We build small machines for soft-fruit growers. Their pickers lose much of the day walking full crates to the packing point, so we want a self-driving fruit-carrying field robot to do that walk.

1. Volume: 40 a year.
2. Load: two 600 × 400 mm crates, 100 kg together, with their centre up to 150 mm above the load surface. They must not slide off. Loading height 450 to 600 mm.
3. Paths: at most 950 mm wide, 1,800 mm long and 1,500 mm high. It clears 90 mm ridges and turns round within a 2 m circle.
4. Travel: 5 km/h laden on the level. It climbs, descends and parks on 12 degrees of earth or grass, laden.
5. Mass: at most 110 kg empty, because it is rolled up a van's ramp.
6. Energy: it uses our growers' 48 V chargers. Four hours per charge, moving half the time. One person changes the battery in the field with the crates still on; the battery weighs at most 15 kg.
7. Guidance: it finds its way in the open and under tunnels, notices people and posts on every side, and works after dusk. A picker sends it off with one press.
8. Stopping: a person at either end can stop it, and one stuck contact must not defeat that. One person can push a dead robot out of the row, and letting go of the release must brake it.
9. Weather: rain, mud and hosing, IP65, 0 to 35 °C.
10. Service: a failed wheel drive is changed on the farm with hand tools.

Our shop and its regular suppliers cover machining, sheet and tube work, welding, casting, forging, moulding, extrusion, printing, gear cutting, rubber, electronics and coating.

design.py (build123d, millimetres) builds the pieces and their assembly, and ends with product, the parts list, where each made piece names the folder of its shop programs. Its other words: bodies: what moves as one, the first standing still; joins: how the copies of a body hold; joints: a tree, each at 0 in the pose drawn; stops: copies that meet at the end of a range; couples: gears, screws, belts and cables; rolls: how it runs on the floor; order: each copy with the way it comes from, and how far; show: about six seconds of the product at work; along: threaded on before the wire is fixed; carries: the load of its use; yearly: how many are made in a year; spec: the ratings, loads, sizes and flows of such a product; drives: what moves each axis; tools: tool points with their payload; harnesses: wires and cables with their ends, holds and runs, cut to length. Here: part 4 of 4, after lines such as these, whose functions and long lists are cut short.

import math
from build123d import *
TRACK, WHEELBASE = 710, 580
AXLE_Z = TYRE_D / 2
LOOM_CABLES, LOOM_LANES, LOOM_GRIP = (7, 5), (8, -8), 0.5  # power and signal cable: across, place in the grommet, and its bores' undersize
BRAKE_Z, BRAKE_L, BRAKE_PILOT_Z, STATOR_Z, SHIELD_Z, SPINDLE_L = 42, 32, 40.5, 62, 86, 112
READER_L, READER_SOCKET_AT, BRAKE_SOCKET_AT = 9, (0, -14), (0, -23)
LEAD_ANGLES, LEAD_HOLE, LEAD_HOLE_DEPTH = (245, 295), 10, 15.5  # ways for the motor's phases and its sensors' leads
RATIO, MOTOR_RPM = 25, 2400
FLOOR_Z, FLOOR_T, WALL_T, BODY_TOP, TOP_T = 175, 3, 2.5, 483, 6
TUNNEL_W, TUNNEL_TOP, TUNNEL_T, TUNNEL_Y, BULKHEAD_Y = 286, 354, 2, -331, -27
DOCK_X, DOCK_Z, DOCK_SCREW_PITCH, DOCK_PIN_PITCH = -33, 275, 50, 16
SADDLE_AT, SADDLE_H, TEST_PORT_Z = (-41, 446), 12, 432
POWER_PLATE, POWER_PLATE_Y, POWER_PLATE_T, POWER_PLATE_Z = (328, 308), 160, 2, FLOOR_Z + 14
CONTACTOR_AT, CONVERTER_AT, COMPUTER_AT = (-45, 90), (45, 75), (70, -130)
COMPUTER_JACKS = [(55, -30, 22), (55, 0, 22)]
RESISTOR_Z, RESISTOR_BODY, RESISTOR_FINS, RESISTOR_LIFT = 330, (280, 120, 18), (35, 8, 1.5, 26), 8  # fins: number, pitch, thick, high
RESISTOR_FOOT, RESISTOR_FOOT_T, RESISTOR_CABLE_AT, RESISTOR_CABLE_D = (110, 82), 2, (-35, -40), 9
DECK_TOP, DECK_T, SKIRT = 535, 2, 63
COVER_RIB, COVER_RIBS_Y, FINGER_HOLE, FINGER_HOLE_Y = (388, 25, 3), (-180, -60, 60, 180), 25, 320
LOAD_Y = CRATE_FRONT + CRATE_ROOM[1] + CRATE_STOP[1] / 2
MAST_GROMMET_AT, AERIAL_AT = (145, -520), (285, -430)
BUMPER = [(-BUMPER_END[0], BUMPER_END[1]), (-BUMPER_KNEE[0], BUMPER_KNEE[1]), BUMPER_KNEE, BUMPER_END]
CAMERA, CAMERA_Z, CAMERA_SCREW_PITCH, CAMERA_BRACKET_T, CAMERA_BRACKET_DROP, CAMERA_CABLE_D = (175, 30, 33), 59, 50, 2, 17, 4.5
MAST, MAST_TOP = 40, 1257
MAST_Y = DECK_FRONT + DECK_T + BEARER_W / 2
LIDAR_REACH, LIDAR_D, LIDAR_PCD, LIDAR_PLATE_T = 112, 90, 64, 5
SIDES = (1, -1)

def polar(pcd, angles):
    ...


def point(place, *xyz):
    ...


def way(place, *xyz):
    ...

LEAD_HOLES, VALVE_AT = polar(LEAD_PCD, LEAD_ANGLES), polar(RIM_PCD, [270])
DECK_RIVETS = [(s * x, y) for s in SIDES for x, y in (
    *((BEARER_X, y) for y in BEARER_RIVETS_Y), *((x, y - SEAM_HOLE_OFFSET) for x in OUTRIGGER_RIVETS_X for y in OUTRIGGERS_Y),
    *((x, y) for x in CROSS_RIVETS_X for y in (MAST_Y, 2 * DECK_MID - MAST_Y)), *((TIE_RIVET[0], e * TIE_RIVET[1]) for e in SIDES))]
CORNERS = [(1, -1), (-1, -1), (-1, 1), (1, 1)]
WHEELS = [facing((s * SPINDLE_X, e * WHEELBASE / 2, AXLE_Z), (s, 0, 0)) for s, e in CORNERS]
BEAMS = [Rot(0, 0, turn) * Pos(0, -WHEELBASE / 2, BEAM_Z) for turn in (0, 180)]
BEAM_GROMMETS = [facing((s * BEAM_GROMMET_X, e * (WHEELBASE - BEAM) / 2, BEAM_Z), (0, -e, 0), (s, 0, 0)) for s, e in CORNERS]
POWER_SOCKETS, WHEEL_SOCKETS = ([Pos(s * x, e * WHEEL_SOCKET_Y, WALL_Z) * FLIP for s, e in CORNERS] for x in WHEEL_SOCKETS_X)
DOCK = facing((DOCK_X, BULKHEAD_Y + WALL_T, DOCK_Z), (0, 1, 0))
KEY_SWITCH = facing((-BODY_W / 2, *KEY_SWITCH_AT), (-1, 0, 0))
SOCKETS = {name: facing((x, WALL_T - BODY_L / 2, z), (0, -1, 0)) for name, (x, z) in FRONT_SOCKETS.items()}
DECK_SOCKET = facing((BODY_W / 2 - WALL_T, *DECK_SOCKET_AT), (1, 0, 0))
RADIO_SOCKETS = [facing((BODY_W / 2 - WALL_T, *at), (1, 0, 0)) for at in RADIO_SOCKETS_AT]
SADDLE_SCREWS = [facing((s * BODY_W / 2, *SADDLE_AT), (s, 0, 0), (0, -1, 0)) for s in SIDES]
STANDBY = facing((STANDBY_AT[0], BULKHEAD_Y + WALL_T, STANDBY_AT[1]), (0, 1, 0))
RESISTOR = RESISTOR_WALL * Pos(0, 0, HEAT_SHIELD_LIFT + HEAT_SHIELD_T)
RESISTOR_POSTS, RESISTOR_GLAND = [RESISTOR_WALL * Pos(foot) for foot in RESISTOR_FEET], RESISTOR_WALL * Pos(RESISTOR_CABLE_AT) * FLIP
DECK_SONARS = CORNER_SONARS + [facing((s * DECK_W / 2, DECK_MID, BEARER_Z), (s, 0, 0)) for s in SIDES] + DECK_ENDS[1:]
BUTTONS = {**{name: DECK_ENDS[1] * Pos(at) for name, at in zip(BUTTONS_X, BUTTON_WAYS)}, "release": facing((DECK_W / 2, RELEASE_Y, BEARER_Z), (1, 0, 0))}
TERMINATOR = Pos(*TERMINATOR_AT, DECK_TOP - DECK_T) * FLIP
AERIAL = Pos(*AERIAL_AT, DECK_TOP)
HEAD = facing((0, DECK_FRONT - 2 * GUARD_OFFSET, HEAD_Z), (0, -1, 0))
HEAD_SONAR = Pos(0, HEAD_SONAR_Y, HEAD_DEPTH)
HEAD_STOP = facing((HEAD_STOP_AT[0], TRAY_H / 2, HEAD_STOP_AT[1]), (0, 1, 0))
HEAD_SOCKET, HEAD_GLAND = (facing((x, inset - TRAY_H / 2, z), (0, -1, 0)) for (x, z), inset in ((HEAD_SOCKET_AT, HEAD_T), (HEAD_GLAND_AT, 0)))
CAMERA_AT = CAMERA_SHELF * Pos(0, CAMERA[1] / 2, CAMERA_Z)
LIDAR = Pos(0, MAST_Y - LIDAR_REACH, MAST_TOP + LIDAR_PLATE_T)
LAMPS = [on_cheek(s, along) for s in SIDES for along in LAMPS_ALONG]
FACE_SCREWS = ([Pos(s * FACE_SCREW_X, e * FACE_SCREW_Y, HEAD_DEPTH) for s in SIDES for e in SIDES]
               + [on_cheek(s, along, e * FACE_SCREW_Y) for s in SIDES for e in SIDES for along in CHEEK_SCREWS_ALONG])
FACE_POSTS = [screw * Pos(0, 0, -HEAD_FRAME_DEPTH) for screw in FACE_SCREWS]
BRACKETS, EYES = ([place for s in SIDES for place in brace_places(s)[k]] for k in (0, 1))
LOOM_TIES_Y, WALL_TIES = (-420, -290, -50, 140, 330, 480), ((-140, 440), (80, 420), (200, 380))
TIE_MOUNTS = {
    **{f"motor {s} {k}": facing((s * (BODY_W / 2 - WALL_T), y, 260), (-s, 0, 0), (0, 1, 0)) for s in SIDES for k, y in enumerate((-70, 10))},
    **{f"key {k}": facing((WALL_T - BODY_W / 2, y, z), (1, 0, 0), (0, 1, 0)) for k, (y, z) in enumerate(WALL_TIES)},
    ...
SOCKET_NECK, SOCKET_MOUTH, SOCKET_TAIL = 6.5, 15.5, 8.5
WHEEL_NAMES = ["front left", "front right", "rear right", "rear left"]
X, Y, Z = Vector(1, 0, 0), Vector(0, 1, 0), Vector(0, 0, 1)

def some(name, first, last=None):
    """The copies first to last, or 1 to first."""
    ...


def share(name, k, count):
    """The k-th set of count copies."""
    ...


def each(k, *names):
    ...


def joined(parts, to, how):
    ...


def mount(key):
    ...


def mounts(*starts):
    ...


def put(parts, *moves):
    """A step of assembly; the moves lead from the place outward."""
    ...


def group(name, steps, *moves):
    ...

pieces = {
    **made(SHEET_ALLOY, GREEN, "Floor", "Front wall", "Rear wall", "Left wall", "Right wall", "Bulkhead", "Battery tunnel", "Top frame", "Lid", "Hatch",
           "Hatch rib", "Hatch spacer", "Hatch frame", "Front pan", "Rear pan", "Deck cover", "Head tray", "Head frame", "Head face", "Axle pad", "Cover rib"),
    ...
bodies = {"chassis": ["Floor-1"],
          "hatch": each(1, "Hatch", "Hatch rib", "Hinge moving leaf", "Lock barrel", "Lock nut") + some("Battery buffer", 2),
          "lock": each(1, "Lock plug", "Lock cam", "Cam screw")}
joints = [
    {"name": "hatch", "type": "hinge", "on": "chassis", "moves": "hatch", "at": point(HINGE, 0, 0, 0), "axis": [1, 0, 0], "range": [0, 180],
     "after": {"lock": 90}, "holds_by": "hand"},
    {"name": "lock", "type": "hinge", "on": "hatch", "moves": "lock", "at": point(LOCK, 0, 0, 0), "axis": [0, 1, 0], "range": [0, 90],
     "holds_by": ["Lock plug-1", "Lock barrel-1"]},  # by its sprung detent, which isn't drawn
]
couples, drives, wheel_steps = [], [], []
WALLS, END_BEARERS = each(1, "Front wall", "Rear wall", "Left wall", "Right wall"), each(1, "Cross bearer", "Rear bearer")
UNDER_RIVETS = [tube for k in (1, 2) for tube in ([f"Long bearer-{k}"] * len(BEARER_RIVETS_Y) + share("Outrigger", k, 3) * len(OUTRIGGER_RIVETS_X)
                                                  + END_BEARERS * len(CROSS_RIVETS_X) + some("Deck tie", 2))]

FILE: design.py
joins = [
    *joined(WALLS + ["Bulkhead-1", "Battery tunnel-1"], "Floor-1", "weld"), *joined(WALLS, "Top frame-1", "weld"),
    *joined(WALLS[2:], "Front wall-1", "weld"), *joined(WALLS[2:], "Rear wall-1", "weld"), *joined(WALLS[2:] + ["Battery tunnel-1"], "Bulkhead-1", "weld"),
    ["Hinge fixed leaf-1", "Front wall-1", "weld"], ["Hinge moving leaf-1", "Hatch-1", "weld"], ["Hatch rib-1", "Hatch-1", "weld"],
    *joined(each(1, "Front wall", "Hatch frame"), "Hatch spacer-1", "weld"), ["Hatch seal-1", "Hatch frame-1", "glue"],
    *joined(some("Battery buffer", 2), "Hatch-1", "glue"), *joined(some("Battery pad", 2), "Bulkhead-1", "glue"),
    *[["Battery-1", runner, "rests"] for runner in some("Battery runner", 2)],  # the locked hatch clamps it between buffers and pads
    *joined(some("Plate standoff", 4), "Floor-1", "press"), *joined(some("Deck nut", 6) + some("Lid standoff", 14), "Top frame-1", "press"),
    *joined(some("Board standoff", 20) + some("Unit nut", 4), "Power plate-1", "press"),
    *joined(some("Board standoff", 21, 24) + some("Unit nut", 5, 8), "Battery tunnel-1", "press"), *joined(some("Unit nut", 9, 12), "Bulkhead-1", "press"),
    *joined(some("Resistor standoff", 4), "Rear wall-1", "press"), ["Wall nut-1", "Right wall-1", "press"],
    *joined(some("Crate stop", 2), "Front pan-1", "weld"), *joined(some("Crate stop", 3, 10), "Rear pan-1", "weld"),
    *joined(some("Cover rib", len(COVER_RIBS_Y)), "Deck cover-1", "weld"),
    ["Head frame-1", "Head tray-1", "weld"], *joined(some("Face standoff", len(FACE_POSTS)), "Head frame-1", "press"), ["Head gasket-1", "Head frame-1", "glue"],
    *joined(some("Head standoff", 4), "Head tray-1", "press"), *joined(some("Lamp nut", 8), "Head face-1", "press"),
    *joined(some("Bracket nut", 2), "Camera bracket-1", "press"), ["Bus terminator-1", "Front pan-1", "glue"],
    *joined(each(1, "Head face", "Window"), "Window tape-1", "glue"),
    *joined(mounts("motor 1", "release"), "Left wall-1", "glue"), *joined(mounts("motor -1", "key"), "Right wall-1", "glue"), *joined(mounts("buttons"), "Rear pan-1", "glue"),
    *joined(mounts("link", "deck lead"), "Battery tunnel-1", "glue"), *joined(mounts("head"), "Head tray-1", "glue"),
    *joined(mounts("deck 1", "cross 1"), "Long bearer-1", "glue"), *joined(mounts("deck -1", "cross -1"), "Long bearer-2", "glue"),
    *[[*each(k, "Rivet mandrel", "Deck rivet"), "crimp"] for k in range(1, len(DECK_RIVETS) + 1)],
    *[[f"Deck rivet-{k}", tube, "stake"] for k, tube in enumerate(UNDER_RIVETS, 1)],  # the mandrel upsets the blind end inside the tube
    *[[*each(k, "Lamp lens", "Lamp base"), "glue"] for k in range(1, len(LAMPS) + 1)],
    ["Front hoop-1", "Front hoop-2", "weld"], ["Rear hoop-1", "Rear hoop-2", "weld"],
]
for k in (1, 2):
    joins += [
        *joined(END_BEARERS + some("Deck tie", 2) + share("Outrigger", k, 3), f"Long bearer-{k}", "weld"),
        *joined(share("Short sleeve", k, 4), END_BEARERS[k - 1], "weld"), [f"Short sleeve-{8 + k}", f"Outrigger-{3 * k - 2}", "weld"],
        [f"Long sleeve-{k}", f"Long bearer-{k}", "weld"], [f"Mast sleeve-{k}", "Cross bearer-1", "weld"],
        [f"Tail leg-{k}", f"Long bearer-{k}", "weld"], [f"Tail leg-{k}", "Rear bearer-1", "weld"], [f"Tail foot-{k}", f"Tail leg-{k}", "weld"],
        *joined(share("Cover boss", k, 2), f"Deck tie-{k}", "weld"),
        *joined(each(k, "Upright", "Head mount", "Guard lug", "Bumper arm", "Bumper link"), f"Front hoop-{k}", "weld"),
        *joined(each(k + 2, "Guard lug", "Bumper arm", "Bumper link") + [f"Stay-{k}"], f"Rear hoop-{k}", "weld"), [f"Stay foot-{k}", f"Stay-{k}", "weld"],
        *joined(share("Bumper arm", k, 2) + share("Bumper link", k, 2), f"Bumper-{k}", "weld"), *joined(share("Tube plug", k, 2), f"Bumper-{k}", "press"),
        *joined(share("Brace eye", k, 2), f"Brace-{k}", "glue"), *joined(share("Hole plug", k, 3), f"Long bearer-{k}", "press"),
        *joined(share("End plate", k, 2) + share("Beam lug", k, 4), f"Beam-{k}", "weld"), *joined(share("Grommet nut", k, 4), f"Beam-{k}", "stake"),
        [f"Beam vent-{k}", f"Beam-{k}", "snap"],
    ]

for k, (name, (s, e)) in enumerate(zip(WHEEL_NAMES, CORNERS), 1):
    wheel, rotor, out = f"{name} wheel", f"{name} rotor", X * s * 200
    spindle, shaft, shield, hub = each(k, "Spindle", "Rotor shaft", "End shield", "Hub")
    small_in, small_out, large_in, large_out = (share(f"{size} bearing {ring} ring", k, 2) for size in ("Rotor", "Wheel") for ring in ("inner", "outer"))
    bodies[wheel] = (each(k, "Hub", "Hub seal", "Wheel cover", "Reducer carrier", "Tyre", "Valve", "Valve cap")
                     + large_out + share("Output screw", k, 6) + share("Rim screw", k, 6))
    bodies[rotor] = each(k, "Rotor shaft", "Motor rotor", "Brake disc", "Encoder ring", "Ring screw", "Reducer sun") + small_in + share("Shaft key", k, 2)
    joints += [{"name": body, "type": "hinge", "on": "chassis", "moves": body, "at": [s * TRACK / 2, e * WHEELBASE / 2, AXLE_Z], "axis": [1, 0, 0]} for body in (wheel, rotor)]
    couples.append({"follows": rotor, "drive": wheel, "ratio": RATIO, "between": each(k, "Reducer sun", "Reducer carrier"), "unit": True})
    drives.append({"joint": wheel, "by": each(k, "Motor stator", "Motor rotor"), "rated": 28, "peak": 70, "speed": MOTOR_RPM * 6 / RATIO, "brake": True})
    joins += [
        [f"Motor stator-{k}", spindle, "glue"], *joined([small_out[0], shield], spindle, "press"),
        [small_out[1], shield, "press"], *joined(small_in + share("Shaft key", k, 2), shaft, "press"), [f"Motor rotor-{k}", shaft, "glue"],
        *joined(["Floor-1", WALLS[2 + (s < 0)]], f"Axle pad-{k}", "weld"), *joined(share("Beam nut", k, 2), f"Axle pad-{k}", "press"),
        [f"Grass shield-{k}", spindle, "glue"], [f"Seal sleeve-{k}", spindle, "press"], *joined(large_out, hub, "press"),
        [f"Hub seal-{k}", hub, "press"],  # it is sold with its interference, and drawn at the seat's size
    ]
    wheel_steps.append([*group(f"{name} drive", [
        put(spindle), put([small_in[0], small_out[0]], out),
        *group(f"{name} shaft", [put(shaft), put(share("Shaft key", k, 2), Z * 40)], out),
        put(each(k, "Motor stator", "Motor windings", "Motor rotor"), out),
        *group(f"{name} shield", [put(shield), put([small_in[1], small_out[1]], -out)], out),
        put(each(k, "Brake body", "Brake disc"), -out), put(share("Brake screw", k, 3), -out),
        put(each(k, "Encoder reader", "Encoder ring"), -out), put(share("Reader screw", k, 2) + [f"Ring screw-{k}"], -out),
        put(f"Grass shield-{k}", out), put(f"Seal sleeve-{k}", out),
        *group(f"{name} hub", [put(hub), put([large_in[0], large_out[0]], -out), put(f"Inner spacer-{k}", out),
                               put([large_in[1], large_out[1]], out), put(f"Hub seal-{k}", -out)], out), put(f"Bearing nut-{k}", out),
        put(each(k, "Reducer case", "Reducer sun", "Reducer carrier"), out), put(share("Reducer screw", k, 6), out),
        put(f"Wheel cover-{k}", out), put(share("Rim screw", k, 6) + share("Output screw", k, 6), out), put(each(k, "Valve", "Valve cap"), out),
        put(f"Tyre-{k}", out),
    ], out * 2), put(share("Spindle screw", k, 5), -out),
        put(each(k, "Beam grommet", "Grommet frame"), -Y * e * 40), put(share("Grommet screw", k, 2), -Y * e * 60)])

OUT_OF_BODY = Z * 400
HATCH_OPEN = {part: (0, -130, -170) for part in bodies["hatch"] + bodies["lock"]}
order = [
    put("Floor-1"), put(some("Plate standoff", 4), -Z * 30),
    *[step for k in range(1, 5) for step in group(f"axle pad {k}", [put(f"Axle pad-{k}"), put(share("Beam nut", k, 2), Z * 30)], Z * 30)],
    *group("tunnel", [put("Battery tunnel-1"), put(some("Board standoff", 21, 24) + some("Unit nut", 5, 8), -Z * 200)], OUT_OF_BODY),
    *group("bulkhead", [put("Bulkhead-1"), put(some("Unit nut", 9, 12), -Y * 30)], Y * 20, OUT_OF_BODY),
    put("Left wall-1", X * 100), *group("right wall", [put("Right wall-1"), put("Wall nut-1", (X + Y) * 50)], -X * 100),
    *group("rear wall", [put("Rear wall-1"), put(some("Resistor standoff", 4), -Y * 30)], Y * 100),
    *group("front", [put("Front wall-1"), put(each(1, "Hinge fixed leaf", "Hinge moving leaf"), Y * 40), put("Hatch-1", -Y * 40),
                     put(each(1, "Hatch rib", "Hatch spacer"), Y * 40), put("Hatch frame-1", Y * 40)], -Y * 100),
    *group("top frame", [put("Top frame-1"), put(some("Deck nut", 6) + some("Lid standoff", 14), -Z * 30)], Z * 50),
    put(each(1, "Lock barrel", "Lock plug"), -Y * 60), put("Lock nut-1", Y * 20, Z * 60, Y * 60, OUT_OF_BODY),
    put("Lock cam-1", Y * 6, Z * 60, Y * 60, OUT_OF_BODY), put("Cam screw-1", Y * 7, Z * 60, Y * 60, OUT_OF_BODY),
    put(some("Battery buffer", 2), Y * 20, -Z * 5),  # stuck on while the hatch is open
    {**put("Hatch seal-1", -Y * 100), "aside": HATCH_OPEN}, {**put(some("Battery pad", 2), -Y * 400), "aside": HATCH_OPEN},
    {**put(some("Battery guide", 2), -Z * 30, -Y * 400), "aside": HATCH_OPEN}, put(some("Guide screw", 4), OUT_OF_BODY),
    {**put(some("Battery runner", 2), Z * 55, -Y * 400), "aside": HATCH_OPEN}, put(some("Runner seal", 4), -Z * 40), put(some("Runner screw", 4), -Z * 40),
    put(each(1, "Battery dock", "Standby battery"), Y * 40, OUT_OF_BODY), put(some("Unit screw", 9, 12), Y * 40, OUT_OF_BODY),
    put("Resistor gland-1", -Y * 80, OUT_OF_BODY), put("Socket nut-20", Y * 50),
    put("Heat shield-1", Y * 50), put("Braking resistor-1", Y * 80), put("Resistor cage-1", Y * 100), put(some("Resistor screw", 4), Y * 100),
    *[put([f"Signal socket-{3 + k}", f"Power socket-{k}"], Z * 220, -X * s * 70, OUT_OF_BODY) for k, (s, e) in enumerate(CORNERS, 1)],
    put(some("Socket nut", 11, 18), -Z * 50),
    put("Signal socket-1", Y * 80, X * 60, OUT_OF_BODY), put(each(1, "Camera socket", "Lidar socket", "Antenna socket"), Y * 80, -X * 60, OUT_OF_BODY),
    put(some("Socket nut", 4), -Y * 50),
    put(["Signal socket-2", "Tie saddle-1"] + some("Antenna socket", 2, 3), -X * 80, OUT_OF_BODY), put(mounts("motor 1", "release"), -X * 65, OUT_OF_BODY),
    put(["Socket nut-5", "Wall screw-1"] + some("Socket nut", 9, 10), X * 50),
    put("Vent-1", Y * 50), put("Socket nut-8", -Y * 80, X * 40, OUT_OF_BODY),
    put(each(1, "Key switch", "Switch key"), -X * 80), put("Button nut-5", X * 100, OUT_OF_BODY),
    put(["Tie saddle-2"] + mounts("key", "motor -1"), X * 65, OUT_OF_BODY), put("Wall screw-2", -X * 80), put("Wall screw-3", -(X + Y) * 80),
    *[step for k, name in enumerate(("front axle", "rear axle"), 1) for step in group(name, [
        put(f"Beam-{k}"), put(share("Beam lug", k, 4) + share("End plate", k, 2), Z * 120), put(share("Drain valve", k, 2), -Z * 30),
        put(share("Grommet nut", k, 4) + [f"Beam vent-{k}"], Vector(way(BEAMS[k - 1], 0, 60, 0))), *wheel_steps[2 * k - 2], *wheel_steps[2 * k - 1]], -Z * 250)],
    put(some("Beam bolt", 8), -Z * 200),
    *group("power plate", [
        put("Power plate-1"), put(some("Board standoff", 20) + some("Unit nut", 4), -Z * 30),
        put(some("Drive board", 4) + each(1, "Power board", "Contactor", "Converter"), Z * 80), put(some("Board screw", 20) + some("Unit screw", 4), Z * 80),
    ], OUT_OF_BODY), put(some("Plate screw", 4), OUT_OF_BODY),
    put(each(1, "Control board", "Computer") + mounts("link", "deck lead"), OUT_OF_BODY),
    put(some("Board screw", 21, 24) + some("Unit screw", 5, 8), OUT_OF_BODY),
    put("Lid gasket-1", Z * 50), put("Lid-1", Z * 50), put(some("Lid screw", 14), Z * 50),
    *group("deck frame", [
        put("Long bearer-1"), put(some("Deck tie", 2), -X * 50), put("Long bearer-2", -X * 50), put(END_BEARERS + some("Outrigger", 6), Z * 80),
        put(some("Short sleeve", 8), Y * 40, Z * 80), put(some("Short sleeve", 9, 10) + some("Long sleeve", 2) + some("Mast sleeve", 2), Z * 80),
        put(some("Cover boss", 4), Z * 80),
        put(some("Tail leg", 2), -Z * 50), put(some("Tail foot", 2), -Z * 50),
        put(mounts("deck 1", "deck -1", "cross"), -Z * 50),
    ], Z * 80), put(some("Deck bolt", 6), Z * 100), put(some("Hole plug", 6), Z * 30),
    *group("front pan", [put("Front pan-1"), put(some("Crate stop", 2), Z * 30), put("Bus terminator-1", -Z * 80)], Z * 100),
    *group("rear pan", [put("Rear pan-1"), put(some("Crate stop", 3, 10), Z * 30), put(mounts("buttons"), -Z * 80)], Z * 100),
    put(each(1, "Deck grommet", "Radio aerial"), Z * 40), put("Socket nut-19", -Z * 90, -Y * 300),
    *group("deck cover", [put("Deck cover-1"), put(some("Cover rib", len(COVER_RIBS_Y)), -Z * 30)], Z * 50), put(some("Cover screw", 4), Z * 50),
    put(some("Deck rivet", len(DECK_RIVETS)) + some("Rivet mandrel", len(DECK_RIVETS)), Z * 40),
    *[step for k, place in enumerate(DECK_SONARS, 1) for step in (
        put(f"Sonar-{k}", Vector(way(place, 0, 0, 100))), put(f"Sonar nut-{k}", Vector(way(place, 0, 0, -40)), -Z * 80, Vector(way(place, 0, 0, 200))))],
    put(each(2, "Stop button", "Stop head") + ["Send button-1"], Y * 80), put(some("Button nut", 2, 3), -Y * 50, -Z * 600),
    put("Release button-1", X * 80), put("Button nut-4", -X * 45, -Z * 80, Y * 200),
    *group("front guard", [
        put("Front hoop-1"), put("Upright-1", -X * 320), *group("right hoop", [put("Front hoop-2"), put("Upright-2", X * 320)], -X * 50),
        put(some("Guard lug", 2), Y * 40), put(some("Head mount", 2) + some("Bumper arm", 2) + some("Bumper link", 2), -Y * 150), put("Bumper-1", -Z * 50),
        *[put(f"Tube plug-{k}", Vector(end) - Vector(knee)) for k, (end, knee) in enumerate((BUMPER[:2], BUMPER[:1:-1]), 1)],
    ], -Y * 80),
    *group("rear guard", [
        put("Rear hoop-1"), put("Rear hoop-2", X * 50), put(some("Guard lug", 3, 4), -Y * 40), put(some("Stay", 2), -(Y + Z) * 80), put(some("Stay foot", 2), -Y * 120),
        put(some("Bumper arm", 3, 4) + some("Bumper link", 3, 4), Y * 150), put("Bumper-2", -Z * 50),
        *[put(f"Tube plug-{k}", Vector(knee) - Vector(end)) for k, (end, knee) in enumerate((BUMPER[:2], BUMPER[:1:-1]), 3)],
    ], Y * 150),
    put(some("Guard screw", 4), -Y * 250), put(some("Guard nut", 4), Y * 20, -Z * 600), put(some("Guard screw", 5, 8), Y * 250), put(some("Guard nut", 5, 8), -Y * 20, -Z * 600),
    put(some("Stay bolt", 2), Z * 150), put(some("Stay nut", 2), -Z * 600),
    *group("mast", [
        put("Mast-1"), put(some("Slot nut", 8), Z * 800), put("Lidar bracket-1", Z * 80),
        put(["Mast angle-1", "Brace bracket-1"], X * 60), put(["Mast angle-2", "Brace bracket-3"], -X * 60),
        put([f"Slot screw-{k}" for k in (1, 2, 5, 7)], X * 80), put([f"Slot screw-{k}" for k in (3, 4, 6, 8)], -X * 80),
        *group("lidar", [put("Lidar plate-1"), put(each(1, "Lidar base", "Lidar window", "Lidar cap"), Z * 40), put(some("Lidar screw", 3), -Z * 40)], Z * 40),
        put(some("Lidar plate screw", 2), Z * 150), put("Antenna-1", Z * 150),
    ], Z * 150), put(some("Mast bolt", 2), Z * 150, Y * 1500), put(some("Mast nut", 2), -Z * 600),
    put(["Brace bracket-2", "Brace bracket-4"], Z * 900), put(some("Foot screw", 2), Z * 900), put(some("Foot nut", 2), -Z * 80, -Y * 600),
    *[step for k, s in enumerate(SIDES, 1) for step in group(f"brace {k}", [
        put(f"Brace-{k}"), *[put(f"Brace eye-{n}", Vector(way(EYES[n - 1], 0, 0, -60))) for n in (2 * k - 1, 2 * k)]], (X * s + Z) * 500)],

    *[step for k, eye in enumerate(EYES, 1) for step in (
        put(f"Pivot screw-{k}", Vector(way(eye, 30, 0, 0)), Vector(way(BRACKETS[k - 1], 0, 0, 100)), Z * 900),
        put(f"Pivot nut-{k}", Vector(way(eye, -600, 0, 0))))],
    *group("head", [
        put("Head tray-1"), put(some("Head standoff", 4), Y * 30),
        *group("head frame", [put("Head frame-1"), *[put(f"Face standoff-{k}", Vector(way(HEAD * post, 0, 0, -15)), Y * 120) for k, post in enumerate(FACE_POSTS, 1)]],
               -Y * 120),
        put(each(1, "Stop button", "Stop head"), Z * 80), put("Button nut-1", -Z * 50, -Y * 120),
        put("Gland-1", -Z * 50), put(["Signal socket-3", "Socket nut-7"], Z * 40, -Y * 120), put("Socket nut-6", -Z * 50),
        put("Vent-2", Y * 30), put("Socket nut-21", -Y * 120),
        put(["Lamp board-1"] + mounts("head"), -Y * 120), put(some("Board screw", 25, 28), -Y * 120),
        *group("camera", [put("Camera bracket-1"), put(some("Bracket nut", 2), -Y * 100), put("Camera-1", Z * 40), put(some("Camera screw", 2), -Z * 50)], -Y * 120),
        put(some("Bracket screw", 2), Y * 30),
    ], -Y * 10, Z * 60, -Y * 200), put(some("Head screw", 4), -Y * 200), put("Head gasket-1", -Y * 200),
    *group("face", [
        put("Head face-1"), put("Window tape-1", Y * 120), put("Window-1", Y * 120), put("Sonar-8", -Y * 50), put("Sonar nut-8", Y * 120),
        *[step for k, lamp in enumerate(LAMPS, 1) for out in [Vector(way(HEAD * lamp, 0, 0, 150))] for step in (
            put(share("Lamp nut", k, 2), -out), put(each(k, "Lamp base", "Lamp lens"), out), put(share("Lamp screw", k, 2), out))],
    ], -Y * 200),
    *[put(f"Face screw-{k}", Vector(way(HEAD * place, 0, 0, 200))) for k, place in enumerate(FACE_SCREWS, 1)],
    {**put("Battery-1", -Y * 900), "aside": HATCH_OPEN},
]

# ---- Wiring
# MAIN   48 V, 31 A, 76 A for 10 s: battery (50 A slow fuse), dock, contactor, power board; a 20 A blade fuse and an XT30 lead to each drive board,
#        which draws 7.6 A at rated torque and speed and 19 A at peak. Over 53.9 V (3.59 V a cell), or whenever the controller asks by BURN, the power
#        board's chopper loads it with the braking resistor, behind a 20 A fuse of its own; a laden descent of 15 degrees gives that 500 W.
# AUX    48 V, 2 A: battery (5 A fuse), dock, key switch at "run", then the converter and the drives' precharge relay and resistor.
#        The controller measures it and MAIN, and reads the pack's gauge over CAN through the dock.
# +12V   5.8 A: converter, power board (8 A fuse), standby battery's charger (0.5 A), stop circuit (0.6 A), link, control board; from there, each on
#        its own fuse, the computer with its camera (USB) and lidar (Ethernet) at 3.5 A, and lamps and sonars (1.1 A).
# Each drive board makes its own 12, 5 and 3.3 V. One cable carries the phases (8.2 A, 20 A peak) and the brake (0.7 A), another the Hall sensors,
# thermistor and encoder; both plug into the floor.
# STOP12 12 V, 0.6 A: feeds the stop circuit over the braking resistor's thermal switch, so that a resistor which overheats drops the contactor.
# SAFE1, SAFE2   12 V, each over a force-guided relay that one channel of the stop loop holds; both stop buttons lie in both channels. Without SAFE1
#        the contactor and the precharge relay drop; without SAFE2 the gate drivers are dead and the brakes close. The computer stays on.
# FREE   12 V, 2.7 A: standby battery (5 A fuse), key switch at "push", two force-guided relays in series, the CAN leads, the brakes, which it lifts
#        with no pack and no controller, so that the robot can be pushed. Each relay hangs on one channel of the stop loop and on one contact of the
#        release button; if either sticks, the drives can't be precharged. With the key at "run" or "off" it has no source.
PHASE_PINS, CAN_PINS, DRIVE_SUPPLY_PINS = ["U", "V", "W"], ["CANH", "CANL", "SAFE2", "FREE"], ["GND", "+48V"]
HALL_PINS, ENCODER_PINS, BRAKE_PINS = ["+5V", "GND", "HALL1", "HALL2", "HALL3", "NTC"], ["+5V", "GND", "ENC_A", "ENC_B"], ["LIFT", "BRAKE"]
RUN_PINS, PUSH_PINS, RESISTOR_PINS, THERMAL_PINS = ["AUX", "KEYED"], ["STANDBY", "PUSH"], ["DUMP", "DUMP_FEED"], ["THERMAL_FEED", "THERMAL"]
COIL_PINS, CONVERTER_PINS = ["SAFE1", "COIL"], ["KEYED", "GND", "+12V_RAW", "GND"]
COMPUTER_PINS, SONAR_PINS = ["+12V_PC", "GND", "CANH", "CANL"], ["SENSOR12", "GND", "BUS_A", "BUS_B"]
LINK_PINS = ["+12V", "GND", "CANH", "CANL", "SAFE1", "CLOSE", "PACK_V", "BUS_V", "SAFE2", "STOP12", "BURN"]
STANDBY_PINS, RELEASE_PINS = ["+12V", "GND", "STANDBY"], ["HOLD1", "HOLD2"]
HEAD_PINS = SONAR_PINS + ["LAMP1", "LAMP2", "STOP_FEED", "LOOP1", "LOOP2"]
HEAD_STOP_PINS = ["STOP_FEED", "LOOP1", "STOP_FEED", "LOOP2"]
DECK_PINS = SONAR_PINS + ["LOOP1", "STOP1", "LOOP2", "STOP2", "SEND", "GND"]
COLOURS = ["brown", "blue", "white", "green", "yellow", "grey", "pink", "violet", "orange", "brown", "white", "blue"]
SIGNALS = ("CAN", "BUS", "LAMP", "LOOP", "STOP_FEED", "SAFE2", "CLOSE", "PACK", "BURN")


def colour(net, k):
    return "black" if net == "GND" else "red" if net.startswith(("+", "SENSOR")) else COLOURS[k]


def wires(nets, a, b, size, amps, first=1):
    """One wire for each net, from pin first onward at a, and from pin 1 onward at b."""
    return [[net, f"{a}.{first + k}", f"{b}.{k + 1}", f"{size} {colour(net, first + k - 1)}", 0.05 if net.startswith(SIGNALS) else amps] for k, net in enumerate(nets)]


def straight_cores(laid):
    """The cores of a cable that carries those wires on, pin for pin."""
    return [[net, str(k), str(k), size.split()[-1], amps] for k, (net, _, _, size, amps) in enumerate(laid, 1)]


def plug(on, by, place, at, out=(0, 0, 1), row=(1, 0, 0), **more):
    return {"on": on, "by": by, "at": point(place, *at), "out": way(place, *out), "row": way(place, *row), **more}


def tail(on, place, depth=SOCKET_TAIL, **more):
    """The leads at the back of a fitting."""
    return plug(on, "lead", place, (0, 0, -depth), (0, 0, -1), **more)


def header(pcb, number):
    return {"board": pcb, "ref": f"J{number}"}


def tie(key, d, lane=0):
    return {"tie": mount(key), "at": point(TIE_MOUNTS[key], lane, 0, 5.2 + d / 2), "along": way(TIE_MOUNTS[key], 0, 1, 0)}


def saddle(k, d):
    screw = SADDLE_SCREWS[k - 1]
    return {"tie": f"Tie saddle-{k}", "at": point(screw, 0, 0, -WALL_T - SADDLE_H - 0.2 - d / 2), "along": (0, 1, 0)}


def lead(name, after, a, b, via, content, cover=None, **holds):
    """A harness without branches; content is its wires, or its one cable."""
    route = ["a", *via, "b"]
    filling = {"cables": [{**content, "from": "a", "to": "b"}]} if isinstance(content, dict) else {"wires": content}
    return {"name": name, "after": after, "ends": {"a": a, "b": b}, "holds": holds, "runs": [{"via": route, "cover": cover} if cover else route], **filling}


POWER, CONTROL, HEAD_PCB = "Power board-1", "Control board-1", "Lamp board-1"
IN_BODY, IN_HEAD, OUTSIDE = "Unit screw-8", "Head screw-4", f"Face screw-{len(FACE_SCREWS)}"
CONTACTOR, CONVERTER = (Pos(*at, POWER_PLATE_Z + POWER_PLATE_T) for at in (CONTACTOR_AT, CONVERTER_AT))
COMPUTER = Pos(*COMPUTER_AT, TUNNEL_TOP)
THREADED = {"fitted_in_place": True}  # a unit's own leads are threaded through first; sleeve and housings go on afterwards
LABELLED = {"keyed": "numbered label"}
MOUTH = (0, 0, SOCKET_MOUTH)
ON_MOUNT = (2.4, -2.6)  # a wheel's two looms lie side by side
harnesses = []

# Once the stator's leads are through the spindle, a wheel's leads are spliced to two jacketed cables with moulded plugs; the splices aren't drawn
# The plugs pass through the beam as the drive is offered up; then the slit grommet goes round the jackets, and its frame squeezes it.
CUT_LENGTHS = [(135, 115, 100, 135, 200), (100, 130, 150, 215, 100), (70, 120, 135, 135, 55), (120, 100, 60, 65, 120)]  # phases, brake, signals, supply, CAN
for k, (name, (s, e), wheel, lengths) in enumerate(zip(WHEEL_NAMES, CORNERS, WHEELS, CUT_LENGTHS), 1):
    phases_l, brake_l, signals_l, supply_l, can_l = lengths
    (pcb, windings, grommet), front = each(k, "Drive board", "Motor windings", "Beam grommet"), e < 0
    sockets = [(f"Power socket-{k}", POWER_SOCKETS[k - 1]), (f"Signal socket-{k + 3}", WHEEL_SOCKETS[k - 1])]
    motor, hall = (plug(windings, "lead", wheel, (*at, STATOR_Z - 5), (0, 0, -1), (-at[1], at[0], 0)) for at in polar(62, LEAD_ANGLES))
    brake = plug(f"Brake body-{k}", "JST XH 2", wheel, (*BRAKE_SOCKET_AT, BRAKE_Z - BRAKE_L), (0, 0, -1))
    encoder = plug(f"Encoder reader-{k}", "JST SH 4", wheel, (*READER_SOCKET_AT, BRAKE_Z - BRAKE_L - READER_L), (0, 0, -1))
    motor_way, hall_way = ([point(wheel, *at, z) for z in (40, 5)] for at in LEAD_HOLES)
    power_plug, signal_plug = (plug(on, by, place, MOUTH, row=(y, x, 0), exit=(x, y, 0), after="Beam bolt-8", **THREADED)
                               for (on, place), by, (x, y) in zip(sockets, ("M12 power 5", "M12 12"), ((-0.8 * s, 0.6 * e), (-s, 0))))
    power_hold, signal_hold = ({"by": grommet, "at": point(BEAM_GROMMETS[k - 1], 0, lane, 5.5), "along": (0, -e, 0), "after": grommet} for lane in LOOM_LANES)
    power_jacket, signal_jacket = ({"by": "strip", "at": point(BEAM_GROMMETS[k - 1], 0, 90, -depth), "along": (s, 0, 0)} for depth in (34, 46))
    power_wires = [*wires(PHASE_PINS, "jacket", "motor", "AWG18 PTFE", 8.2), *wires(BRAKE_PINS, "jacket", "brake", "AWG22 PTFE", 0.7, 4)]
    signal_wires = [*wires(HALL_PINS, "jacket", "hall", "AWG28 PTFE", 0.02), *wires(ENCODER_PINS, "jacket", "encoder", "AWG28 PTFE", 0.02, 7)]
    power_ties, signal_ties = ({f"t{n}": tie(f"motor {s} {n}", 5, s * beside) for n in range(2 * front)} for beside in ON_MOUNT)
    trunk = ["socket", *[135, "t0", 85, "t1"] * front]
    harnesses += [
        {"name": f"Power loom {name}", "after": f"Ring screw-{k}",
         "ends": {"motor": motor, "brake": brake, "jacket": power_jacket, "plug": power_plug}, "holds": {"beam": power_hold},
         "runs": [["motor", 148, *motor_way, "jacket"], ["brake", 95, "jacket"], ["jacket", 105, "beam", 145, "plug"]], "wires": power_wires,
         "cables": [{"kind": "5x0.75 cable", "d": LOOM_CABLES[0], "from": "jacket", "to": "plug", "cores": straight_cores(power_wires)}]},
        {"name": f"Signal loom {name}", "after": f"Ring screw-{k}",
         "ends": {"hall": hall, "encoder": encoder, "jacket": signal_jacket, "plug": signal_plug}, "holds": {"beam": signal_hold},
         "runs": [["hall", 153, *hall_way, "jacket"], ["encoder", 88, "jacket"], ["jacket", 130, "beam", 150, "plug"]], "wires": signal_wires,
         "cables": [{"kind": "10x0.08 screened cable", "d": LOOM_CABLES[1], "from": "jacket", "to": "plug", "cores": straight_cores(signal_wires)}]},
        {"name": f"Power socket leads {name}", "after": IN_BODY,
         "ends": {"socket": tail(*sockets[0]), "phases": header(pcb, 2), "brake": header(pcb, 5)}, "holds": power_ties,
         "runs": [*[trunk] * front, [trunk[-1], phases_l, "phases"], [trunk[-1], brake_l, "brake"]],
         "wires": [*wires(PHASE_PINS, "socket", "phases", "AWG18 PTFE", 8.2), *wires(BRAKE_PINS, "socket", "brake", "AWG22 PTFE", 0.7, 4)]},
        lead(f"Signal socket leads {name}", IN_BODY, tail(*sockets[1]), header(pcb, 3), [*trunk[1:], signals_l],
             wires(HALL_PINS + ENCODER_PINS, "a", "b", "AWG28 PTFE", 0.02), **signal_ties),
        lead(f"Drive supply {name}", IN_BODY, {**header(POWER, 6 + k), **LABELLED}, {**header(pcb, 1), **LABELLED}, [supply_l],
             [["GND", "a.1", "b.1", "AWG16 silicone black", 7.6], [f"DRIVE{k}>+48V", "a.2", "b.2", "AWG16 silicone red", 7.6]]),
        lead(f"CAN lead {name}", IN_BODY, header(POWER, 10 + k), header(pcb, 4), [can_l], wires(CAN_PINS, "a", "b", "AWG22", 0.7), "twisted")]

RESISTOR_WIRES = [*wires(RESISTOR_PINS, "jacket", "load", "2.5 mm2 silicone", 16), *wires(THERMAL_PINS, "jacket", "switch", "0.5 mm2 silicone", 0.6, 3)]
harnesses += [
    {"name": "Battery loom", "after": IN_BODY,
     "ends": {"plus": plug("Battery dock-1", "lead", DOCK, (DOCK_PIN_PITCH / 2, -4, 14)), "minus": plug("Battery dock-1", "lead", DOCK, (-DOCK_PIN_PITCH / 2, -4, 14)),
              "in": plug("Contactor-1", "ring M5", CONTACTOR, (0, -11, 50), (0, -1, 0), (0, 0, 1)),
              "out": plug("Contactor-1", "ring M5", CONTACTOR, (0, 11, 50), (1, 0, 0), (0, 0, 1)), "main": header(POWER, 1)},
     "runs": [["plus", 90, "in"], ["out", 68, "main"], ["minus", 165, "main"]],
     "wires": [["BATTERY", "plus.1", "in.1", "6 mm2 silicone red", 31], ["MAIN", "out.1", "main.2", "6 mm2 silicone red", 31],
               ["GND", "minus.1", "main.1", "6 mm2 silicone black", 33]]},
    lead("Auxiliary feed", IN_BODY, plug("Battery dock-1", "lead", DOCK, (0, 6, 14)), header(POWER, 2), [245],
         [["AUX", "a.1", "b.1", "AWG18 orange", 2], ["CANH", "a.2", "b.4", "AWG22 white", 0.05], ["CANL", "a.3", "b.5", "AWG22 green", 0.05]], "twisted"),
    {"name": "Resistor cable", "after": IN_BODY,
     "ends": {"resistor": plug("Braking resistor-1", "lead", RESISTOR, (*RESISTOR_CABLE_AT, RESISTOR_LIFT), (0, 0, -1)),
              "jacket": {"by": "strip", "at": point(RESISTOR_GLAND, 0, 0, 50), "along": (0, -1, 0)},
              "load": {**header(POWER, 16), **THREADED}, "switch": {**header(POWER, 18), **THREADED}},
     "holds": {"gland": {"by": "Resistor gland-1", "at": point(RESISTOR_GLAND, 0, 0, 8), "along": (0, -1, 0)}},
     "runs": [["resistor", 31, "gland", 42, "jacket"], ["jacket", 125, "load"], ["jacket", 105, "switch"]], "wires": RESISTOR_WIRES,
     "cables": [{"kind": "4x2.5 silicone cable", "d": RESISTOR_CABLE_D, "from": "resistor", "to": "jacket",
                 "cores": [[*core[:3], core[3] + " 0.5 mm2" * (core[0] in THERMAL_PINS), core[4]] for core in straight_cores(RESISTOR_WIRES)]}]},
    lead("Standby leads", IN_BODY, header(POWER, 15), plug("Standby battery-1", "lead", STANDBY, (20, -25, 24)), [195],
         wires(STANDBY_PINS, "a", "b", "AWG18", 2.7), "twisted"),
    lead("Contactor coil", IN_BODY, header(POWER, 6), plug("Contactor-1", "lead", CONTACTOR, (-14, 8, 48)), [115], wires(COIL_PINS, "a", "b", "AWG22", 0.35)),
    lead("Converter leads", IN_BODY, header(POWER, 4), plug("Converter-1", "lead", CONVERTER, (0, 25, 25)), [90], wires(CONVERTER_PINS, "a", "b", "AWG18", 5.8)),
    lead("Key lead", IN_BODY, tail("Key switch-1", KEY_SWITCH, 40), {**header(POWER, 3), **THREADED}, [120, "t0", 105, "saddle", 130, "t1", 135, "t2", 325],
         [*wires(RUN_PINS, "b", "a", "AWG18", 2), *[[net, f"b.{k + 2}", f"a.{k}", f"AWG18 {colour(net, k)}", 2.7] for k, net in enumerate(PUSH_PINS, 3)]],
         "twisted", saddle=saddle(2, 5.5), **{f"t{n}": tie(f"key {n}", 5.5) for n in range(3)}),
    lead("Link", IN_BODY, header(CONTROL, 1), header(POWER, 5), [80, "t", 295],
         [*wires(LINK_PINS[:2], "a", "b", "AWG18", 5.3), *wires(LINK_PINS, "a", "b", "AWG22", 0.4)[2:]], "braid", t=tie("link", 7.5)),
    lead("Head socket leads", IN_BODY, header(CONTROL, 2), tail("Signal socket-1", SOCKETS["head"]), [160], wires(HEAD_PINS, "a", "b", "AWG24", 1.1), "ties"),
    {"name": "Deck socket leads", "after": IN_BODY,
     "ends": {"socket": tail("Signal socket-2", DECK_SOCKET), "control": header(CONTROL, 3), "power": header(POWER, 17)},
     "holds": {"saddle": saddle(1, 6), "t": tie("deck lead", 6), **{f"r{n}": tie(f"release {n}", 3) for n in range(2)}},
     "runs": [{"via": ["socket", 150, "saddle", 205, "t", 145, "control"], "cover": "ties"}, {"via": ["saddle", 130, "r0", 135, "r1", 295, "power"], "cover": "twisted"}],
     "wires": [*wires(DECK_PINS, "socket", "control", "AWG24", 0.15), *wires(RELEASE_PINS, "socket", "power", "AWG24", 0.06, 11)]},
    lead("Computer lead", IN_BODY, header(CONTROL, 4), plug("Computer-1", "JST VH 4", COMPUTER, (-55, 20, 22), (-1, 0, 0), (0, 1, 0)), [55],
         wires(COMPUTER_PINS, "a", "b", "AWG20", 3.5), "twisted"),
    *[lead(f"{radio} lead", IN_BODY, tail(f"Antenna socket-{k}", RADIO_SOCKETS[k - 2]),
           plug("Computer-1", "SMA", COMPUTER * Pos(jack), (8, 0, 0), (1, 0, 0), (0, 1, 0), **LABELLED),
           [160], {"kind": "coax", "d": 2.8, "amps": 0.02}) for k, (radio, jack) in enumerate(zip(("4G", "WLAN"), COMPUTER_JACKS), 2)],
    lead("USB lead", IN_BODY, tail("Camera socket-1", SOCKETS["camera"]), plug("Computer-1", "USB-A", COMPUTER, (-15, -45, 22), (0, -1, 0)), [165],
         {"kind": "USB cable", "d": 4.5, "amps": 0.4}),
    lead("Patch lead", IN_BODY, tail("Lidar socket-1", SOCKETS["lidar"]), plug("Computer-1", "RJ45", COMPUTER, (25, -45, 20.5), (0, -1, 0)), [170],
         {"kind": "Cat6", "d": 5.5, "amps": 0.2}),
    lead("Antenna lead", IN_BODY, tail("Antenna socket-1", SOCKETS["antenna"]), {**header(CONTROL, 5), "exit": (0, -1, 0)},
         [310, (120, -300, 420), (20, -290, 400), (-40, -265, 370)], {"kind": "coax", "d": 1.4, "amps": 0.02}),

    lead("Head cable", OUTSIDE, plug("Signal socket-3", "M12 12", HEAD * HEAD_SOCKET, MOUTH),
         plug("Signal socket-1", "M12 12", SOCKETS["head"], MOUTH, exit=(0.7, 0, -0.7)), [360, (-62, -615, 370), (-95, -490, 340)],
         {"kind": "9x0.25 screened cable", "d": 6.5, "cores": [[net, str(k + 1), str(k + 1), colour(net, k), 1.1 if k < 2 else 0.05] for k, net in enumerate(HEAD_PINS)]}),
    lead("Camera cable", IN_HEAD, plug("Camera-1", "lead", HEAD * CAMERA_AT, (CAMERA[0] / 2, 0, 0), (1, 0, 0), (0, 1, 0)),
         plug("Camera socket-1", "USB-C", SOCKETS["camera"], MOUTH), [135, "gland", 360, (130, -620, 385), (112, -510, 364)],
         {"kind": "black USB cable", "d": CAMERA_CABLE_D, "amps": 0.4}, gland={"by": "Gland-1", "at": point(HEAD * HEAD_GLAND, 0, 0, 8), "along": (0, 0, -1)}),
    {"name": "Mast loom", "after": OUTSIDE,
     "ends": {"lidar": plug("Lidar base-1", "lead", LIDAR, (*polar(LIDAR_D, [60])[0], 13), (0.5, 0.87, 0), (0, 0, 1)),
              "antenna": plug("Antenna-1", "lead", Pos(0, MAST_Y, MAST_TOP + LIDAR_PLATE_T), (0, 23, 4), (0, 1, 0)),
              "data": plug("Lidar socket-1", "M12 8", SOCKETS["lidar"], MOUTH), "rf": plug("Antenna socket-1", "BNC", SOCKETS["antenna"], MOUTH)},
     "holds": {**{f"t{k}": {"tie": "Mast-1", "at": (12, MAST_Y + MAST / 2 + 4.5, z), "along": (0, 0, -1)} for k, z in enumerate((1150, 1005, 860, 715))},
               "fork": {"at": (*MAST_GROMMET_AT, 480), "along": (0, 0, -1)}},
     "runs": [["lidar", 210, (45, -575, 1262), "t0"], ["antenna", 135, "t0"],
              ["t0", 148, "t1", 148, "t2", 148, "t3", 295, (*MAST_GROMMET_AT, DECK_TOP), "fork"], ["fork", 145, "data"], ["fork", 155, "rf"]],
     "cables": [{"kind": "black Cat6", "d": 5.5, "from": "lidar", "to": "data", "amps": 0.2}, {"kind": "coax", "d": 2.8, "from": "antenna", "to": "rf", "amps": 0.02}]},
    *[lead(f"{radio} aerial lead", OUTSIDE, tail("Radio aerial-1", AERIAL * Pos(x, 0), 14), plug(f"Antenna socket-{k}", "BNC", RADIO_SOCKETS[k - 2], MOUTH, **LABELLED, **THREADED),
           [length], {"kind": "coax", "d": 2.8, "amps": 0.02}) for k, (radio, x, length) in enumerate((("4G", -3, 230), ("WLAN", 3, 280)), 2)],

    lead("Head leads", IN_HEAD, header(HEAD_PCB, 1), tail("Signal socket-3", HEAD * HEAD_SOCKET), [90], wires(HEAD_PINS, "a", "b", "AWG24", 1.1)),
    lead("Head sonar lead", IN_HEAD, header(HEAD_PCB, 6), plug("Sonar-8", "M8 4", HEAD * HEAD_SONAR, (0, 0, -25), (0, 0, -1), exit=(-0.7, 0, 0.7)), [150],
         wires(SONAR_PINS, "a", "b", "AWG24", 0.02), "twisted"),
    lead("Head stop lead", IN_HEAD, header(HEAD_PCB, 7), plug("Stop button-1", "solder", HEAD * HEAD_STOP, (0, 0, -38), (0, 0, -1), pitch=4),
         [195, "t", 110], wires(HEAD_STOP_PINS, "a", "b", "AWG24", 0.05), t=tie("head 1", 3.5)),
    *[lead(f"Lamp lead {k}", IN_HEAD, {**header(HEAD_PCB, k + 1), **THREADED, **LABELLED}, tail(f"Lamp base-{k}", HEAD * LAMPS[k - 1], 4), via,
           wires(["SENSOR12", f"RETURN{2 - k % 2}"], "a", "b", "AWG24", 0.25), **holds)
      for k, (via, holds) in enumerate((([220, "t", 160], {"t": tie("head 2", 3)}), ([220, "t", 185], {"t": tie("head 0", 3)}),
                                        ([105], {}), ([120], {})), 1)],
]

# The deck's sonars hang on one bus, from plug to plug round the skirt. It is biased on the control board, and has 120 ohms at each end: on the lamp board
# and behind the last sonar. On stop and release buttons, tags 1 and 2 are one contact, 3 and 4 the other.
# Its data pair is twisted, plugs with two cables are overmoulded, and the buttons' tags are potted; none of that is drawn
SONAR_CHAIN = ["body", "s5", "s4", "s7", "s3", "s6", "s2"]
harnesses.append({
    "name": "Deck loom", "after": OUTSIDE,
    "ends": {"body": plug("Signal socket-2", "M12 12", DECK_SOCKET, MOUTH), "end": plug("Bus terminator-1", "lead", TERMINATOR, (0, 11, 5), (0, 1, 0)),
             **{f"s{k}": plug(f"Sonar-{k}", "M8 4", place, (0, 0, -25), (0, 0, -1)) for k, place in enumerate(DECK_SONARS, 1)},
             **{name: plug(button, "solder", BUTTONS[name], (0, 0, -38), (0, 0, -1), pitch=4)
                for name, button in zip(BUTTONS, ("Stop button-2", "Send button-1", "Release button-1"))}},
    "holds": {**{f"{side}{k}": tie(f"deck {s} {y}", 6) for side, s in zip("lr", SIDES) for k, y in enumerate(LOOM_TIES_Y)},
              **{f"{side}{key[0]}": tie(f"{key} {s}", 6) for side, s in zip("lr", SIDES) for key in ("cross", "buttons")}},
    "runs": [{"via": via, "cover": "sleeve"} for via in (
        ["body", 170, "l1", 135, "l0", 160, "s1"], ["body", 170, "l2", 195, "l3", 195, "l4", 155, "l5", 85, "lc", 125, "lb", 226, "rb", 110, "send"],
        ["l2", 170, "s5"], ["l5", 185, "s4"], ["lc", 135, "stop"], ["l5", 200, "release"], ["lb", 150, "s7"], ["s7", 245, "rc", 90, "r5"], ["r5", 185, "s3"],
        ["r5", 155, "r4", 195, "r3", 170, "s6"], ["s6", 170, "r2", 245, "r1", 135, "r0", 160, "s2"], ["s2", 85, "end"])],
    "wires": [*[wire for a, b in [("body", "s1"), *zip(SONAR_CHAIN, SONAR_CHAIN[1:])] for wire in wires(SONAR_PINS, a, b, "AWG26", 0.12)],
              *wires(DECK_PINS[4:8], "body", "stop", "AWG26", 0.05, 5), *wires(DECK_PINS[8:], "body", "send", "AWG26", 0.01, 9),
              *[[net, f"body.{10 + k}", f"release.{2 * k}", f"AWG26 {COLOURS[9 + k]}", 0.06] for k, net in enumerate(RELEASE_PINS, 1)],
              *wires(SONAR_PINS[2:], "s2", "end", "AWG26", 0.02, 3),
              *[[f"STOP{k}", f"stop.{2 * k}", f"release.{2 * k - 1}", f"AWG26 {COLOURS[2 * k + 3]}", 0.06] for k in (1, 2)]]})

# Each of the two crate places takes half the payload. Laden, it tips backward on 25 degrees; the controller keeps to 15 degrees and 0.5 m/s2.
PAYLOAD_KG = 100

product = {
    "name": "Four-wheel fruit-carrying field robot",
    "yearly": 40,
    "pieces": pieces,
    "bodies": bodies,
    "joins": joins,
    "joints": joints,
    "stops": [{"joint": "hatch", "at": 180, "between": ["Hatch-1", "Front wall-1"]}],
    "couples": couples,
    "drives": drives,
    "rolls": {"along": [0, -1, 0], "wheels": [[f"{name} wheel", f"Tyre-{k}"] for k, name in enumerate(WHEEL_NAMES, 1)]},
    "tools": [{"on": "Deck cover-1", "at": [0, LOAD_Y, DECK_TOP], "payload_kg": PAYLOAD_KG}],
    "carries": [{"on": ["Front pan-1", "Rear pan-1", "Deck cover-1"], "newtons": PAYLOAD_KG * 9.81}],
    "harnesses": harnesses,
    "order": order,
    "show": [{"light": True, "seconds": 0.5}, {"move": {"roll": 1100}, "seconds": 3},
             {"move": {"lock": 90}, "seconds": 0.6}, {"move": {"hatch": 120}, "seconds": 1.4}],
    "spec": {"size": [830, 1580, 1358], "volts": 48, "ip": 65,
             "grams": 80600},
}
